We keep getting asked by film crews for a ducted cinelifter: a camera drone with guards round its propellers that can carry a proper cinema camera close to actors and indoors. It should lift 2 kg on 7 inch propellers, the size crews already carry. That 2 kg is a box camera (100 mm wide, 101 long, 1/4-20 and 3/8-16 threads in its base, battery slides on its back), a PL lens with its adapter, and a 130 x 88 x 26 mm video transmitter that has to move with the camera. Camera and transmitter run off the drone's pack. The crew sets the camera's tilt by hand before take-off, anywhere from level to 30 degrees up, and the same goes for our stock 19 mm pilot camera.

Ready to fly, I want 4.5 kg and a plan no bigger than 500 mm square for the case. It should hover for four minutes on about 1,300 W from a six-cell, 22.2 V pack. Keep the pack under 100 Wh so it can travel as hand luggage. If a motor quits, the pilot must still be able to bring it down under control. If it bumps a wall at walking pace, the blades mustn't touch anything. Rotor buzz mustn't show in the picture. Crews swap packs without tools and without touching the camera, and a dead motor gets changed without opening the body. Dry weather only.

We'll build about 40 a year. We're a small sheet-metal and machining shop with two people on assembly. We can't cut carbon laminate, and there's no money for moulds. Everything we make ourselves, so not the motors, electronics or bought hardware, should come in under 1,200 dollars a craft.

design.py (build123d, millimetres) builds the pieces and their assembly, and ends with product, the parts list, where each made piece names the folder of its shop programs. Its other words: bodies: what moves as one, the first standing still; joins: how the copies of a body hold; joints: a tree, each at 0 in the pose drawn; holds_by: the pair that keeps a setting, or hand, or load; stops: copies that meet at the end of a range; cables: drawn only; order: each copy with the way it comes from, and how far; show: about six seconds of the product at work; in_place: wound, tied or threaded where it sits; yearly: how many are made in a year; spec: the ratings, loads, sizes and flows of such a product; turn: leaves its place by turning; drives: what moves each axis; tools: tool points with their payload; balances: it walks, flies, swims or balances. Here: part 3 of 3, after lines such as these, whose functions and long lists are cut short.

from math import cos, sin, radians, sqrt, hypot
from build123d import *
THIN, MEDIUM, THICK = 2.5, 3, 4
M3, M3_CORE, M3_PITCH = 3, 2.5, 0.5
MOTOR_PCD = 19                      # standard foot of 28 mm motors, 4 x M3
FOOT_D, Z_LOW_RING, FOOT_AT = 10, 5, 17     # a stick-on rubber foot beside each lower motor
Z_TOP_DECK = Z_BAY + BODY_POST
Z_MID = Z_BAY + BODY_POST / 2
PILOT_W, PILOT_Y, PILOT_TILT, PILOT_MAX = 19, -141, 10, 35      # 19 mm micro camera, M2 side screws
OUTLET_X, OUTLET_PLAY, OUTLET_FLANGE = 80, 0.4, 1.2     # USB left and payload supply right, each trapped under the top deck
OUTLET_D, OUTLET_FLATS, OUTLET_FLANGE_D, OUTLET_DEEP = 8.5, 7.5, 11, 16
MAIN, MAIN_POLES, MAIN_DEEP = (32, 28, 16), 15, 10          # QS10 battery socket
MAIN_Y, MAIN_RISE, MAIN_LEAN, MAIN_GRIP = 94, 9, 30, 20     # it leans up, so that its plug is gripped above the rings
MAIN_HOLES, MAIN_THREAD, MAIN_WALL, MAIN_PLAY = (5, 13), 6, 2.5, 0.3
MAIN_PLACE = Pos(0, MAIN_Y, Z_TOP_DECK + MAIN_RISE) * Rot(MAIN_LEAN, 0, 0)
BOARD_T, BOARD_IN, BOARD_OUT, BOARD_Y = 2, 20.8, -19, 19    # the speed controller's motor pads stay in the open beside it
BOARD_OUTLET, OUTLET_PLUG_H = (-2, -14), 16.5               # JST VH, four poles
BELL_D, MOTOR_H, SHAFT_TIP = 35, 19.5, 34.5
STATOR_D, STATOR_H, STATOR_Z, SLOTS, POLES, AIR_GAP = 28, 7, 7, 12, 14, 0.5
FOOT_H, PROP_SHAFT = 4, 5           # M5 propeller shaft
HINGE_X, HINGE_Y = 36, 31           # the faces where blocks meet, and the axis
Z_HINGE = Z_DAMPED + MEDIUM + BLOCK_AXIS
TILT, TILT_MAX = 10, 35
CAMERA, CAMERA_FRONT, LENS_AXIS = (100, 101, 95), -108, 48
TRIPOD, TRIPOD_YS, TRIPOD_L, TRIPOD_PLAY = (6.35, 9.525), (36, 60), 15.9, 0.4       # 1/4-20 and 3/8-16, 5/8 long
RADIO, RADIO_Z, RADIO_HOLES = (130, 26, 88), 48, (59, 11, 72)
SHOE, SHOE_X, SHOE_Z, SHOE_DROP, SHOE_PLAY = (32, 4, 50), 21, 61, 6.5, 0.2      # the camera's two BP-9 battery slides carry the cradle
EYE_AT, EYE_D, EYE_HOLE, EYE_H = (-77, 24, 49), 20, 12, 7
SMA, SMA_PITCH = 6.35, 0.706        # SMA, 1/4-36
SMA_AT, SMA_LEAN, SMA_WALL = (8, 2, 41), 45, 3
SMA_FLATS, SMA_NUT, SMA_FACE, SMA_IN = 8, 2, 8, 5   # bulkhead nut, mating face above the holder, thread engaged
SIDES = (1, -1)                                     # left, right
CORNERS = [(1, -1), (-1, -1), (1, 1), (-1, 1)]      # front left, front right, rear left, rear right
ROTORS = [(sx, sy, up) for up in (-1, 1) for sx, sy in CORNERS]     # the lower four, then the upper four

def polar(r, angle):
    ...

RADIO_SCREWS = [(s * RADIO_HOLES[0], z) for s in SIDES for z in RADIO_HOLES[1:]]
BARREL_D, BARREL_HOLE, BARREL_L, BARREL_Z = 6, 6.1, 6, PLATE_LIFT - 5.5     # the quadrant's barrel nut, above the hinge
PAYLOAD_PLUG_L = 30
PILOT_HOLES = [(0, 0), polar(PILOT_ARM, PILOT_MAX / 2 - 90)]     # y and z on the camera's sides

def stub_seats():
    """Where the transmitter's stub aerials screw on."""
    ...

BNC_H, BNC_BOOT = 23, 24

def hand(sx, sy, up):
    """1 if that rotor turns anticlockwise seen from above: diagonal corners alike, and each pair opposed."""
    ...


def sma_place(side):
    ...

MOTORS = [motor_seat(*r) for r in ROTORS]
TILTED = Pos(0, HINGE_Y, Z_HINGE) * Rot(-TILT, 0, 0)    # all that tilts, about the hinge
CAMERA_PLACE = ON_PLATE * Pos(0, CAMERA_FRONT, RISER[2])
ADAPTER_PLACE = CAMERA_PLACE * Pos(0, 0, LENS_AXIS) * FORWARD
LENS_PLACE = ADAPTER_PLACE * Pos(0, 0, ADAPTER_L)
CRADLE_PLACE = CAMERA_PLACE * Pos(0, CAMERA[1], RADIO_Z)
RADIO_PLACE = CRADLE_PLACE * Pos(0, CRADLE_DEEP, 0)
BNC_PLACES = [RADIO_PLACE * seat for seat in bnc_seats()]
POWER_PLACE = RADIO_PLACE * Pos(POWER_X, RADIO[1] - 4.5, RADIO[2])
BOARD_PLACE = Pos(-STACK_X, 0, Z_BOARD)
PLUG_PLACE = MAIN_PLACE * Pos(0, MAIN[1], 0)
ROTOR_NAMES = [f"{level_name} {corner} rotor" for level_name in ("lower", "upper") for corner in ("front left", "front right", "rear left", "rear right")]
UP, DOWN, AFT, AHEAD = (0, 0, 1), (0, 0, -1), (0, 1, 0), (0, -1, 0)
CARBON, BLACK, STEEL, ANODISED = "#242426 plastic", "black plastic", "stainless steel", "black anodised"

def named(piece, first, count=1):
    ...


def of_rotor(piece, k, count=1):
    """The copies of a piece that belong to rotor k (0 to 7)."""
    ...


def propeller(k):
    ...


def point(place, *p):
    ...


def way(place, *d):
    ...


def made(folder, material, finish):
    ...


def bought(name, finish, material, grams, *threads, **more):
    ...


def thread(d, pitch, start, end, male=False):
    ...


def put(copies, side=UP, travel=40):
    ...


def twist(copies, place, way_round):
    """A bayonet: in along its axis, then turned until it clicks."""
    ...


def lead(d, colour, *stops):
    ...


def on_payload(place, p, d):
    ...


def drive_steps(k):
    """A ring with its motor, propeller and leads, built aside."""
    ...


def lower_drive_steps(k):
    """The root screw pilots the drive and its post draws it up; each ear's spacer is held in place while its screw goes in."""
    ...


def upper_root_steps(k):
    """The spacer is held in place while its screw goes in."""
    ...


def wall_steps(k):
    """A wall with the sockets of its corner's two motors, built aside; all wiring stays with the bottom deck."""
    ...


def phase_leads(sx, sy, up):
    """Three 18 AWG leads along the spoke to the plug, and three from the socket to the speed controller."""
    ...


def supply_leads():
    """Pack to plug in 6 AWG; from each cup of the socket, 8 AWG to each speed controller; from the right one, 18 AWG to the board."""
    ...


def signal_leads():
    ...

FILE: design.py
def payload_leads():
    """Supply from the board to its socket, and from the plug, slack across the tilt; video from the camera, one lead through the cradle's eye and one behind the transmitter."""
    (ex, ey, ez), top, back = EYE_AT, RADIO[2], CAMERA[1]
    bx, by, bz = point(BOARD_PLACE, *BOARD_OUTLET, BOARD_T + OUTLET_PLUG_H)
    z_tail, z_plug = Z_TOP_DECK + THIN - OUTLET_DEEP + 1, Z_TOP_DECK + THIN + PAYLOAD_PLUG_L
    return [
        lead(3.5, "black", ((bx, by, bz), UP), ((bx - 9, by - 3, bz + 7), (-1, 0, 0)), ((6 - OUTLET_X, by + 1, z_tail - 1), (-1, 0.8, -0.2)),
             ((-OUTLET_X, -OUTLET_FLATS / 2, z_tail), AFT)),
        lead(3, "black", ((-OUTLET_X + 1.5, 0, z_plug), UP), on_payload(CAMERA_PLACE, (-60, back + 12, 16), (1, 0.8, 0)),
             on_payload(CAMERA_PLACE, (-40, back, 10), AHEAD)),
        lead(3, "black", ((-OUTLET_X - 1.5, 0, z_plug), UP), on_payload(CRADLE_PLACE, (ex - 10, ey - 4, -5), UP),
             on_payload(CRADLE_PLACE, (ex - 2.5, ey + 2, ez - 12), UP), on_payload(CRADLE_PLACE, (ex - 2.5, ey + 2, ez + 12), UP),
             on_payload(RADIO_PLACE, (-46, 2, top + 25), (1, 0.25, 0.5)), on_payload(RADIO_PLACE, (-27, 14, top + 30), (1, 0.7, 0)), on_payload(POWER_PLACE, (0, 0, 13), DOWN)),
        lead(4.5, "black", on_payload(BNC_PLACES[0], (-BNC_BOOT, 0, BNC_H), (-1, 0, 0)), on_payload(RADIO_PLACE, (-50, 1, top + 18), (-1, -0.2, -0.4)),
             on_payload(CRADLE_PLACE, (ex + 1.8, ey - 1.5, ez + 12), DOWN), on_payload(CRADLE_PLACE, (ex + 1.8, ey - 1.5, 5), DOWN),
             on_payload(CAMERA_PLACE, (-52, back + 20, 22), (1, 0, -0.2)), on_payload(CAMERA_PLACE, (-34, back, 20), AHEAD)),
        lead(4.5, "black", on_payload(BNC_PLACES[1], (-BNC_BOOT, 0, BNC_H), (-1, 0, 0)), on_payload(RADIO_PLACE, (-32, 58, top), DOWN),
             on_payload(RADIO_PLACE, (-28, 40, 14), DOWN), on_payload(CAMERA_PLACE, (-26, back + 36, 30), (0, -1, -0.4)), on_payload(CAMERA_PLACE, (-22, back, 20), AHEAD)),
    ]


MOTOR = "brushless motor 2807 1300 KV, 6S, 25 A, 35 A peak, sensorless"
CINEMA, ADAPTER, LENS = "6K box cinema camera, RF mount, 7-17 V 37 W", "RF to PL adapter with ND filter wheel", "12 mm T2.9 cine lens, PL mount"
RADIO_NAME, BNC_NAME = "wireless video transmitter, 6-28 V 20 W", "right-angle BNC plug, 75 ohm"
AERIAL, PILOT = "5.8 GHz LHCP aerial on a long stalk, SMA", "pilot camera, 19 mm micro size"
PAYLOAD = (["Cinema camera-1", "Camera screen-1", "Filter adapter-1", "Adapter knob-1", "Lens-1", "Lens glass-1", "Transmitter cradle-1", "Transmitter-1",
            "Power plug-1", "Small tripod screw-1", "Large tripod screw-1"] + named("Transmitter screw", 1, 4)
           + named("Transmitter socket", 1, 2) + named("Stub aerial", 1, 4) + named("Video plug", 1, 2) + named("Plug boot", 1, 2))
ON_RISER = point(CAMERA_PLACE, 0, sum(TRIPOD_YS) / 2, 0)
WALLS = named("Front wall", 1, 2) + named("Rear wall", 1, 2)
T_UP, T_DOWN, T_AFT, T_AHEAD = (way(TILTED, *d) for d in (UP, DOWN, AFT, AHEAD))
ACROSS = [(s, 0, 0) for s in SIDES]

product = {
    "name": "Ducted cinelifter camera drone, coaxial X8, 7 inch",       # its ducts are open cages
    "yearly": 40,
    "pieces": {
        **{name: made(name.lower().replace(" ", "_"), "aluminium 7075-T6", ANODISED) for name in ("Ring", "Middle rail")},
        **{name: made(name.lower().replace(" ", "_"), "aluminium 6061-T6", ANODISED)
           for name in ("Bottom deck", "Top deck", "Nose cheek", "Damped plate", "Damper cap", "Camera plate", "Tilt quadrant",
                        "Cage post", "Body post", "Spacer", "Damper post", "Pivot block", "Hinge block")},
        **{name: made(name.lower().replace(" ", "_"), "phenolic laminate", CARBON) for name in ("Front wall", "Rear wall", "Camera riser")},
        "Left aerial holder": made("left_aerial_holder", "PA12", BLACK),
        "Right aerial holder": made("right_aerial_holder", "PA12", BLACK),
        "Transmitter cradle": made("transmitter_cradle", "PA12", BLACK),
        "Battery tunnel": made("battery_tunnel", "PA12", BLACK),
        "Battery pad": made("battery_pad", "rubber", "black rubber"),
        "Distribution board": made("distribution_board", "FR4", "green"),
        **{f"{name} screw": {"bought": f"ISO7380 M3x{length} with thread lock", "finish": STEEL}
           for name, length in (("Damper", 6), ("Motor", 6), ("Rail", 8), ("Deck", 8), ("Block", 8), ("Socket", 8), ("Ring", 10), ("Quadrant", 10),
                                ("Cheek", 10), ("Lower ear", 18), ("Root", 22))},
        "Ear screw": {"bought": "ISO7380 M3x22", "finish": STEEL},
        "Pilot camera screw": {"bought": "ISO4762 M2x6 with nylon patch", "finish": STEEL},
        **{f"{name} nut": {"bought": "ISO10511 M3", "finish": STEEL} for name in ("Ear", "Stack lock")},
        **{f"{name} nut": {"bought": "ISO4032 M3", "finish": STEEL} for name in ("Stack", "Cheek")},
        "Clinch nut": {"bought": "CLINCH M3", "finish": STEEL},
        "Quadrant nut": bought("barrel nut M3, 6 x 6", STEEL, "stainless steel 304", 1, thread(M3, M3_PITCH, (0, 0, BARREL_D / 2), (0, 0, -BARREL_D / 2))),
        "Left stack screw": {"bought": "ISO7380 M3x30", "finish": STEEL},
        "Right stack screw": {"bought": "ISO7380 M3x25", "finish": STEEL},
        "Transmitter screw": {"bought": "ISO4762 M3x10 with thread lock", "finish": "blackened steel"},
        "Hinge screw": {"bought": "ISO4762 M4x25", "finish": STEEL},
        "Clamp screw": {"bought": "ISO4762 M4x30", "finish": STEEL},
        "Tilt nut": {"bought": "ISO10511 M4", "finish": STEEL},
        "Propeller nut": {"bought": "ISO7040 M5", "finish": STEEL},
        "Motor base": bought(MOTOR, ANODISED, "aluminium 7075-T6", 5,
                             *[thread(M3, M3_PITCH, (*polar(MOTOR_PCD / 2, a), 0), (*polar(MOTOR_PCD / 2, a), FOOT_H)) for a in range(45, 360, 90)]),
        "Motor stator": bought(MOTOR, "steel", "electrical steel M270-35A", 12),
        "Motor winding": bought(MOTOR, "copper", "copper", 10),
        "Motor bearing": bought(MOTOR, "steel", "bearing steel 100Cr6", 2.5),
        "Motor bell": bought(MOTOR, ANODISED, "aluminium 7075-T6", 10),
        "Motor magnets": bought(MOTOR, "nickel", "neodymium", 6),
        "Motor shaft": bought(MOTOR, "steel", "titanium grade 2", 4, thread(PROP_SHAFT, 0.8, (0, 0, MOTOR_H + 4), (0, 0, SHAFT_TIP), male=True)),
        "Propeller CCW": bought("propeller 7x4, three blades, CCW", "#77797c plastic", "PC", 7),
        "Propeller CW": bought("propeller 7x4, three blades, CW", "#77797c plastic", "PC", 7),
        "Cable tie": bought("cable tie 3 x 100", BLACK, "PA6", 0.2, flexible=True),
        "Dipole tie": bought("cable tie 3 x 100", BLACK, "PA6", 0.1, flexible=True),
        "Motor socket": bought("MR60 three-pole socket, 30 A, 60 A peak", BLACK, "PA6", 3),
        "Motor plug": bought("MR60 three-pole angled plug, 30 A, 60 A peak", BLACK, "PA6", 3),
        "USB socket": bought("USB-C panel socket on a flat extension lead", BLACK, "PA6", 2),
        "Payload socket": bought("four-pole push-pull panel socket, keyed, 5 A", "nickel", "brass C360", 5),
        "Payload plug": bought("four-pole push-pull plug, keyed, 5 A", "nickel", "brass C360", 9),
        "Foot": {"bought": f"FOOT {FOOT_D}x{Z_LOW_RING}", "finish": "black rubber"},
        "Speed controller": bought("four-channel speed controller (ESC) 3-8S, 80 A a channel, 30.5 mm, on grommets, with 1000 uF 35 V capacitor",
                                   "#1c2c4c plastic", "FR4", 27),
        "Flight controller": bought("flight controller with gyro, barometer, 8 outputs, 5 V and 9 V regulators, 30.5 mm, on grommets", "#1c2c4c plastic", "FR4", 10),
        "Video unit": bought("digital pilot video unit, 7-26 V 10 W, 30.5 mm", "aluminium", "aluminium 6061-T6", 28),

        "Converter": bought("step-down converter 12 V 4 A, 15-30 V in", BLACK, "FR4", 8),
        "Receiver": bought("900 MHz diversity radio receiver, 5 V", BLACK, "FR4", 2),
        "Pilot camera": bought(PILOT, "#303033 plastic", "ABS", 8,
                               *[thread(2, 0.4, (s * PILOT_W / 2, y, z), (s * (PILOT_W / 2 - 4), y, z)) for s in SIDES for y, z in PILOT_HOLES]),
        "Pilot camera glass": bought(PILOT, "#14161c plastic", "glass", 0.5),
        "Battery": bought("lithium polymer battery 6S 22.2 V 4.5 Ah 95C with balance lead", "#2a2a2e plastic", "PVC", 720),
        "Battery strap": bought("hook-and-loop battery strap 16 x 180", "black fabric", "fabric", 4, flexible=True),
        "Battery socket": bought("QS10-S anti-spark socket in a screw-on shell, 180 A, 400 A peak", BLACK, "PA6", 26,
                                 *[thread(M3, M3_PITCH, (0, y, MAIN[2] / 2), (0, y, MAIN[2] / 2 - MAIN_THREAD)) for y in MAIN_HOLES]),
        "Battery plug": bought("QS10-S anti-spark plug, 180 A, 400 A peak", BLACK, "PA6", 24),
        "Aerial socket": bought("SMA bulkhead socket on a pigtail", "brass", "brass C360", 3, thread(SMA, SMA_PITCH, (0, 0, -SMA_WALL), (0, 0, SMA_FACE), male=True)),
        "Bulkhead nut": bought("SMA bulkhead nut with thread lock", "brass", "brass C360", 0.4, thread(SMA, SMA_PITCH, (0, 0, 0), (0, 0, SMA_NUT))),
        "Aerial connector": bought(AERIAL, "nickel", "brass C360", 3, thread(SMA, SMA_PITCH, (0, 0, SMA_FACE - SMA_IN), (0, 0, SMA_FACE))),
        "Aerial stalk": bought(AERIAL, BLACK, "PVC", 7),
        "Aerial cap": bought(AERIAL, "#9c9ea2 plastic", "PC", 2),
        "Dipole": bought("900 MHz T dipole aerial", BLACK, "TPU", 3.5),
        "Gel bushing": bought("silicone gel bushing 16 mm, soft, 25 N/mm, necked half", "#38383a rubber", "silicone", 0.9),
        "Gel ring": bought("silicone gel bushing 16 mm, soft, 25 N/mm, plain half", "#38383a rubber", "silicone", 1),
        "Firm gel bushing": bought("silicone gel bushing 16 mm, firm, 120 N/mm, necked half", "#38383a rubber", "silicone", 1),
        "Firm gel ring": bought("silicone gel bushing 16 mm, firm, 120 N/mm, plain half", "#38383a rubber", "silicone", 1),
        "Small tripod screw": bought("button head screw 1/4-20 x 5/8 with nylon patch", STEEL, "stainless steel 304", 5,
                                     thread(TRIPOD[0], 1.27, (0, 0, 0), (0, 0, -TRIPOD_L), male=True)),
        "Large tripod screw": bought("button head screw 3/8-16 x 5/8 with nylon patch", STEEL, "stainless steel 304", 12,
                                     thread(TRIPOD[1], 1.588, (0, 0, 0), (0, 0, -TRIPOD_L), male=True)),
        "Cinema camera": bought(CINEMA, "#2c2c2e paint", "aluminium 6061-T6", 630,
                                *[thread(d, pitch, (0, y, 0), (0, y, 9)) for y, d, pitch in zip(TRIPOD_YS, TRIPOD, (1.27, 1.588))]),
        "Camera screen": bought(CINEMA, "#0c0c10 plastic", "glass", 10),
        "Filter adapter": bought(ADAPTER, ANODISED, "aluminium 6061-T6", 230),
        "Adapter knob": bought(ADAPTER, STEEL, "stainless steel 304", 3),
        "Lens": bought(LENS, ANODISED, "aluminium 6061-T6", 650),
        "Lens glass": bought(LENS, "#14161c plastic", "glass", 25),
        "Transmitter": bought(RADIO_NAME, ANODISED, "aluminium 6061-T6", 350,
                              *[thread(M3, M3_PITCH, (x, 0, z), (x, 8, z)) for x, z in RADIO_SCREWS],
                              *[thread(SMA, SMA_PITCH, point(seat, 0, 0, 0), point(seat, 0, 0, 6), male=True) for seat in stub_seats()]),
        "Transmitter socket": bought(RADIO_NAME, "nickel", "brass C360", 3),
        "Stub aerial": bought("5 GHz stub aerial, SMA", BLACK, "ABS", 8, thread(SMA, SMA_PITCH, (0, 0, 0), (0, 0, 7))),
        "Video plug": bought(BNC_NAME, "nickel", "brass C360", 18),
        "Plug boot": bought(BNC_NAME, BLACK, "PVC", 1),
        "Power plug": bought("two-pole push-pull plug", "nickel", "brass C360", 6),
    },
    "bodies": {
        "frame": ["Bottom deck-1"],
        **{name: [f"{piece}-{k + 1}" for piece in ("Motor bell", "Motor magnets", "Motor shaft", "Propeller nut")] + [propeller(k)] for k, name in enumerate(ROTOR_NAMES)},
        "camera mount": ["Camera plate-1", "Camera riser-1", "Tilt quadrant-1", "Quadrant screw-1", "Quadrant nut-1"] + named("Hinge block", 1, 2)
        + named("Block screw", 9, 4) + PAYLOAD,
        "pilot camera": ["Pilot camera-1", "Pilot camera glass-1"] + named("Pilot camera screw", 1, 4),
    },
    "joins": [
        *[[f"Motor socket-{k + 1}", WALLS[k % 4], "glue"] for k in range(8)],
        *[[f"Clinch nut-{n}", "Bottom deck-1", "press"] for n in range(1, 9)],
        # Motor and battery plugs hold by their sprung contacts, and the push-pull plugs by their latches; all pull out by hand
        *[[f"Motor plug-{n}", f"Motor socket-{n}", "press"] for n in range(1, 9)],
        ["Battery plug-1", "Battery socket-1", "press"], ["Power plug-1", "Transmitter-1", "press"], ["Payload plug-1", "Payload socket-1", "press"],
        *[[f"Cable tie-{n}", f"Ring-{n}", "tie"] for n in range(1, 9)],
        *[["Battery strap-1", other, "tie"] for other in ("Battery-1", "Battery tunnel-1")],
        ["Battery pad-1", "Battery tunnel-1", "glue"], ["Receiver-1", "Bottom deck-1", "glue"],      # double-sided tape
        ["Converter-1", "Distribution board-1", "glue"],        # soldered
        *[[f"Foot-{n}", f"Ring-{n}", "glue"] for n in range(1, 5)],
        *[[f"Dipole tie-{n}", other, "tie"] for n, side in enumerate(("Left", "Right"), 1) for other in (f"Dipole-{n}", f"{side} aerial holder-1")],
        # Bayonets: a sprung pin locks the adapter, a breech ring the lens, and a sprung sleeve each video plug
        ["Filter adapter-1", "Cinema camera-1", "snap"], ["Lens-1", "Filter adapter-1", "snap"],
        ["Video plug-1", "Transmitter-1", "snap"], ["Video plug-2", "Transmitter-1", "snap"],
        ["Transmitter cradle-1", "Cinema camera-1", "snap"],        # the camera's two battery latches
    ],
    "joints": [
        *[{"name": name, "type": "hinge", "on": "frame", "moves": name, "at": point(m, 0, 0, STATOR_Z), "axis": (0, 0, hand(*r))}
          for name, m, r in zip(ROTOR_NAMES, MOTORS, ROTORS)],
        {"name": "camera tilt", "type": "hinge", "on": "frame", "moves": "camera mount", "at": (0, HINGE_Y, Z_HINGE), "axis": (-1, 0, 0),
         "range": [-TILT, TILT_MAX - TILT], "holds_by": ["Tilt quadrant-1", "Pivot block-1"]},
        {"name": "pilot camera tilt", "type": "hinge", "on": "frame", "moves": "pilot camera", "at": (0, PILOT_Y, Z_MID), "axis": (-1, 0, 0),
         "range": [-PILOT_TILT, PILOT_MAX - PILOT_TILT], "holds_by": ["Pilot camera-1", "Nose cheek-1"]},
    ],
    "stops": [{"joint": "camera tilt", "at": at, "between": ["Tilt quadrant-1", "Clamp screw-1"]} for at in (-TILT, TILT_MAX - TILT)]
    + [{"joint": "pilot camera tilt", "at": at, "between": ["Pilot camera screw-2", "Nose cheek-1"]} for at in (-PILOT_TILT, PILOT_MAX - PILOT_TILT)],
    # 0.0073 N m an ampere: 25 A lasting and 35 A at peak; 21,000 rpm under load
    "drives": [{"joint": name, "by": [f"Motor stator-{k + 1}", f"Motor magnets-{k + 1}"], "rated": 0.18, "peak": 0.26, "speed": 126000, "brake": False}
               for k, name in enumerate(ROTOR_NAMES)],
    "tools": [{"on": "Camera riser-1", "at": ON_RISER, "payload_kg": 2}],
    "balances": True,
    # Pack rail, 22.2 V (25.2 full), 70 A in hover, 280 A at peak, and 200 A for the 80 s that empty the pack: battery, 6 AWG, QS10-S plug and socket.
    #   From the socket's cups, an 8 AWG pair straight to each speed controller (100 A lasting, 140 A at peak), red on its plus pad: no board
    #   carries motor current. The left one drives the four left motors and the right one the four right motors, each through three 18 AWG
    #   leads and an MR60 plug. The motors have no brake or encoder: back-EMF gives their position.
    #   An eight-wire ribbon from each speed controller brings pack voltage and current readings to the flight controller, and takes its commands.
    #   From the right one's pads, a slack 18 AWG pair to the distribution board (4 A), and through a resettable fuse to the transmitter (1 A).
    # 12 V, 4 A, from the board's converter: cinema camera. Both payload rails leave by the four-pole socket in the top deck, on one Y lead.
    # 9 V, 2 A, from the flight controller: video unit, and through it the pilot camera; coaxial pigtails to both capped aerials.
    # 5 V, 2 A, from the flight controller: its gyro and barometer, and the receiver (plus, minus and two serial cores); coaxial leads to both dipoles.
    # A flat lead brings the flight controller's USB out to the top deck, between the left cages.
    # Like all such flight packs, this one has no fuse or cut-out, which would drop the craft: the flight controller warns of low voltage.
    #   Its balance lead is stowed under the strap.
    # Stopping: the radio's arming switch, or a lost link, stops all motors; pulling the battery plug isolates the craft.
    "cables": [c for r in ROTORS for c in phase_leads(*r)] + supply_leads() + signal_leads() + payload_leads(),
    "order": [
        put("Bottom deck-1"), put(named("Clinch nut", 1, 8) + ["Receiver-1"]),
        put(named("Left stack screw", 1, 4) + named("Right stack screw", 1, 4), DOWN), put(named("Stack nut", 1, 8)), put(named("Speed controller", 1, 2)),
        *[step for k in range(4) for step in lower_drive_steps(k)],
        *[step for n in range(1, 7) for step in (put(f"Body post-{n + 4}", UP, 60), put(f"Deck screw-{n}", DOWN))],
        {"group": "tunnel", "steps": [put("Battery tunnel-1"), put("Battery pad-1", UP, 50), put("Battery socket-1", way(MAIN_PLACE, *AFT)),
                                      put(named("Socket screw", 1, 2), way(MAIN_PLACE, *UP))]},
        put("@tunnel", UP, 60),
        *[step for n, (side, s, outlet) in enumerate(zip(("Left", "Right"), SIDES, ("USB socket-1", "Payload socket-1")), 1) for step in (
            {"group": f"{side} aerial mount", "steps": [put(f"{side} aerial holder-1"), put(f"Aerial socket-{n}", way(sma_place(s), *DOWN)),
                                                         put(f"Bulkhead nut-{n}", way(sma_place(s), *UP)), put(outlet)]},
            put(f"@{side} aerial mount", UP, 60))],
        *[step for k in range(4) for step in (wall_steps(k), put(f"@wall {k + 1}", UP, 60))], put(named("Motor plug", 1, 4), DOWN),
        # All heavy leads are soldered now, from above, while both speed controllers lie bare
        put(named("Stack nut", 9, 4)), put("Flight controller-1"),
        {"group": "board", "steps": [put("Distribution board-1"), put("Converter-1")]}, put("@board"), put("Video unit-1"), put(named("Stack lock nut", 1, 8)),
        {"group": "nose", "steps": [put(["Pilot camera-1", "Pilot camera glass-1"]), put("Nose cheek-1", ACROSS[0]), put("Nose cheek-2", ACROSS[1]),
                                    put(named("Pilot camera screw", 1, 2) + ["Cheek nut-1"], ACROSS[0]),
                                    put(named("Pilot camera screw", 3, 2) + ["Cheek nut-2"], ACROSS[1])]},
        put("@nose", UP, 60), put(named("Cheek screw", 1, 2), DOWN),
        *[step for n in (0, 1) for step in (
            {"group": f"guard {n + 1}", "steps": [put(f"Middle rail-{n + 1}"), put(of_rotor("Cage post", 4 + n, 3) + of_rotor("Cage post", 6 + n, 3)),
                                                  put(of_rotor("Rail screw", 4 + n, 3) + of_rotor("Rail screw", 6 + n, 3), DOWN)]},
            put(f"@guard {n + 1}"))],
        put(named("Rail screw", 1, 12)),
        # The fixed blocks are set to gauges, 0.1 clear of quadrant and hinge; the M4 screws close that gap by flexing the plate
        {"group": "mount", "steps": [
            put("Damped plate-1"), put(named("Pivot block", 1, 4)), put(named("Block screw", 1, 8), DOWN),
            put(named("Gel bushing", 1, 3) + ["Firm gel bushing-1"], DOWN), put(named("Gel ring", 1, 3) + ["Firm gel ring-1"]),
            put(named("Damper post", 1, 4)), put(named("Damper cap", 1, 4)), put(named("Damper screw", 1, 4))]},
        *[drive_steps(k) for k in range(4, 8)],
        {"group": "top half", "steps": [
            put("Top deck-1"), put(named("Body post", 11, 4), DOWN), put(named("Deck screw", 17, 4)), put("@mount"), put(named("Damper screw", 5, 4), DOWN),
            put(named("Ear screw", 1, 8), DOWN), put(named("Spacer", 13, 8)), *[put(f"@drive {n}", UP, 50) for n in range(5, 9)], put(named("Ear nut", 1, 8))]},
        # Its two stop posts enter the tunnel's funnels long before the deck meets the tabs
        put("@top half", UP, 80), *[step for k in range(4) for step in upper_root_steps(k)],
        put(named("Deck screw", 11, 6) + named("Ring screw", 13, 12)), put(named("Deck screw", 7, 4), DOWN),
        *[{"put": [f"Motor plug-{n}"], "path": [(0, 0, 23), (sx * 40, sy * 40, 0), (0, 0, 60)]} for n, (sx, sy) in enumerate(CORNERS[:2], 5)],
        *[{"put": [f"Motor plug-{n}"], "path": [(0, 0, 7), (-sx * 7, 7, 0), (0, 0, 60)]} for n, (sx, sy) in enumerate(CORNERS[2:], 7)],
        put(named("Dipole", 1, 2), UP, 80), {"put": named("Dipole tie", 1, 2), "in_place": "tied"},
        *[put([f"Aerial {piece}-{n}" for piece in ("connector", "stalk", "cap")], way(sma_place(s), *UP), 10) for n, s in enumerate(SIDES, 1)],
        {"group": "camera", "steps": [
            put("Camera plate-1"), put(named("Hinge block", 1, 2) + ["Tilt quadrant-1"], T_DOWN), put("Quadrant nut-1", ACROSS[0]),
            put(named("Block screw", 9, 4) + ["Quadrant screw-1"], T_UP), put("Camera riser-1", T_UP), put(["Cinema camera-1", "Camera screen-1"], T_UP),
            put(["Small tripod screw-1", "Large tripod screw-1"], T_DOWN)]},
        {**put("@camera", UP, 60), "turn": {"at": (0, HINGE_Y, Z_HINGE), "axis": (-1, 0, 0), "angle": 30}},
        *[{"put": [f"Hinge screw-{n}"], "path": [(40 * s, 0, 0), (0, 0, 140)]} for n, s in enumerate(SIDES, 1)],
        put("Clamp screw-1", ACROSS[0], 240), put("Tilt nut-3", ACROSS[1], 240),
        *[{"put": [f"Tilt nut-{n}"], "path": [(-7 * s, 0, 0), (0, 14, 0), (0, 40, 20)]} for n, s in enumerate(SIDES, 1)],
        {"group": "transmitter", "steps": [
            put("Transmitter cradle-1"), put(["Transmitter-1"] + named("Transmitter socket", 1, 2), T_AFT),
            put(named("Transmitter screw", 1, 4), T_AHEAD), *[put(f"Stub aerial-{n}", way(RADIO_PLACE * seat, *UP)) for n, seat in enumerate(stub_seats(), 1)],
            put("Power plug-1", T_UP), *[twist([f"Video plug-{n}", f"Plug boot-{n}"], p, -1) for n, p in enumerate(BNC_PLACES, 1)]]},
        {"put": ["@transmitter"], "path": [way(TILTED, 0, 0, SHOE_DROP), way(TILTED, 0, 30, 0)]}, put("Payload plug-1"),
        twist(["Filter adapter-1", "Adapter knob-1"], ADAPTER_PLACE, 1), twist(["Lens-1", "Lens glass-1"], LENS_PLACE, 1),
        put("Battery-1", AFT, 170), {"put": ["Battery strap-1"], "in_place": "tied"}, put("Battery plug-1", way(MAIN_PLACE, *AFT), 20),
    ],
    "show": [
        {"move": {"camera tilt": TILT_MAX - TILT, "pilot camera tilt": PILOT_MAX - PILOT_TILT}, "seconds": 1.2},
        {"move": {"camera tilt": 0, "pilot camera tilt": 0}, "seconds": 1},
        {"move": {name: 2700 for name in ROTOR_NAMES}, "seconds": 4, "steady": True},
    ],
    # Loads: a motor's peak thrust on an upper and a lower ring, the payload at 3.4 g, and a hand rocking the battery plug.
    "spec": {"grams": 4500, "volts": 22.2, "watts": 1300, "run_hours": 0.067,
             "loads": [*[{"on": f"Motor base-{k + 1}", "newtons": 19, "way": UP, "at": point(MOTORS[k], 0, 0, 0)} for k in (4, 0)],
                       {"on": "Camera riser-1", "newtons": 70, "way": DOWN, "at": ON_RISER},
                       {"on": "Battery plug-1", "newtons": 50, "way": DOWN, "at": point(PLUG_PLACE, 0, MAIN_GRIP / 2, MAIN[2] / 2)}]},
}
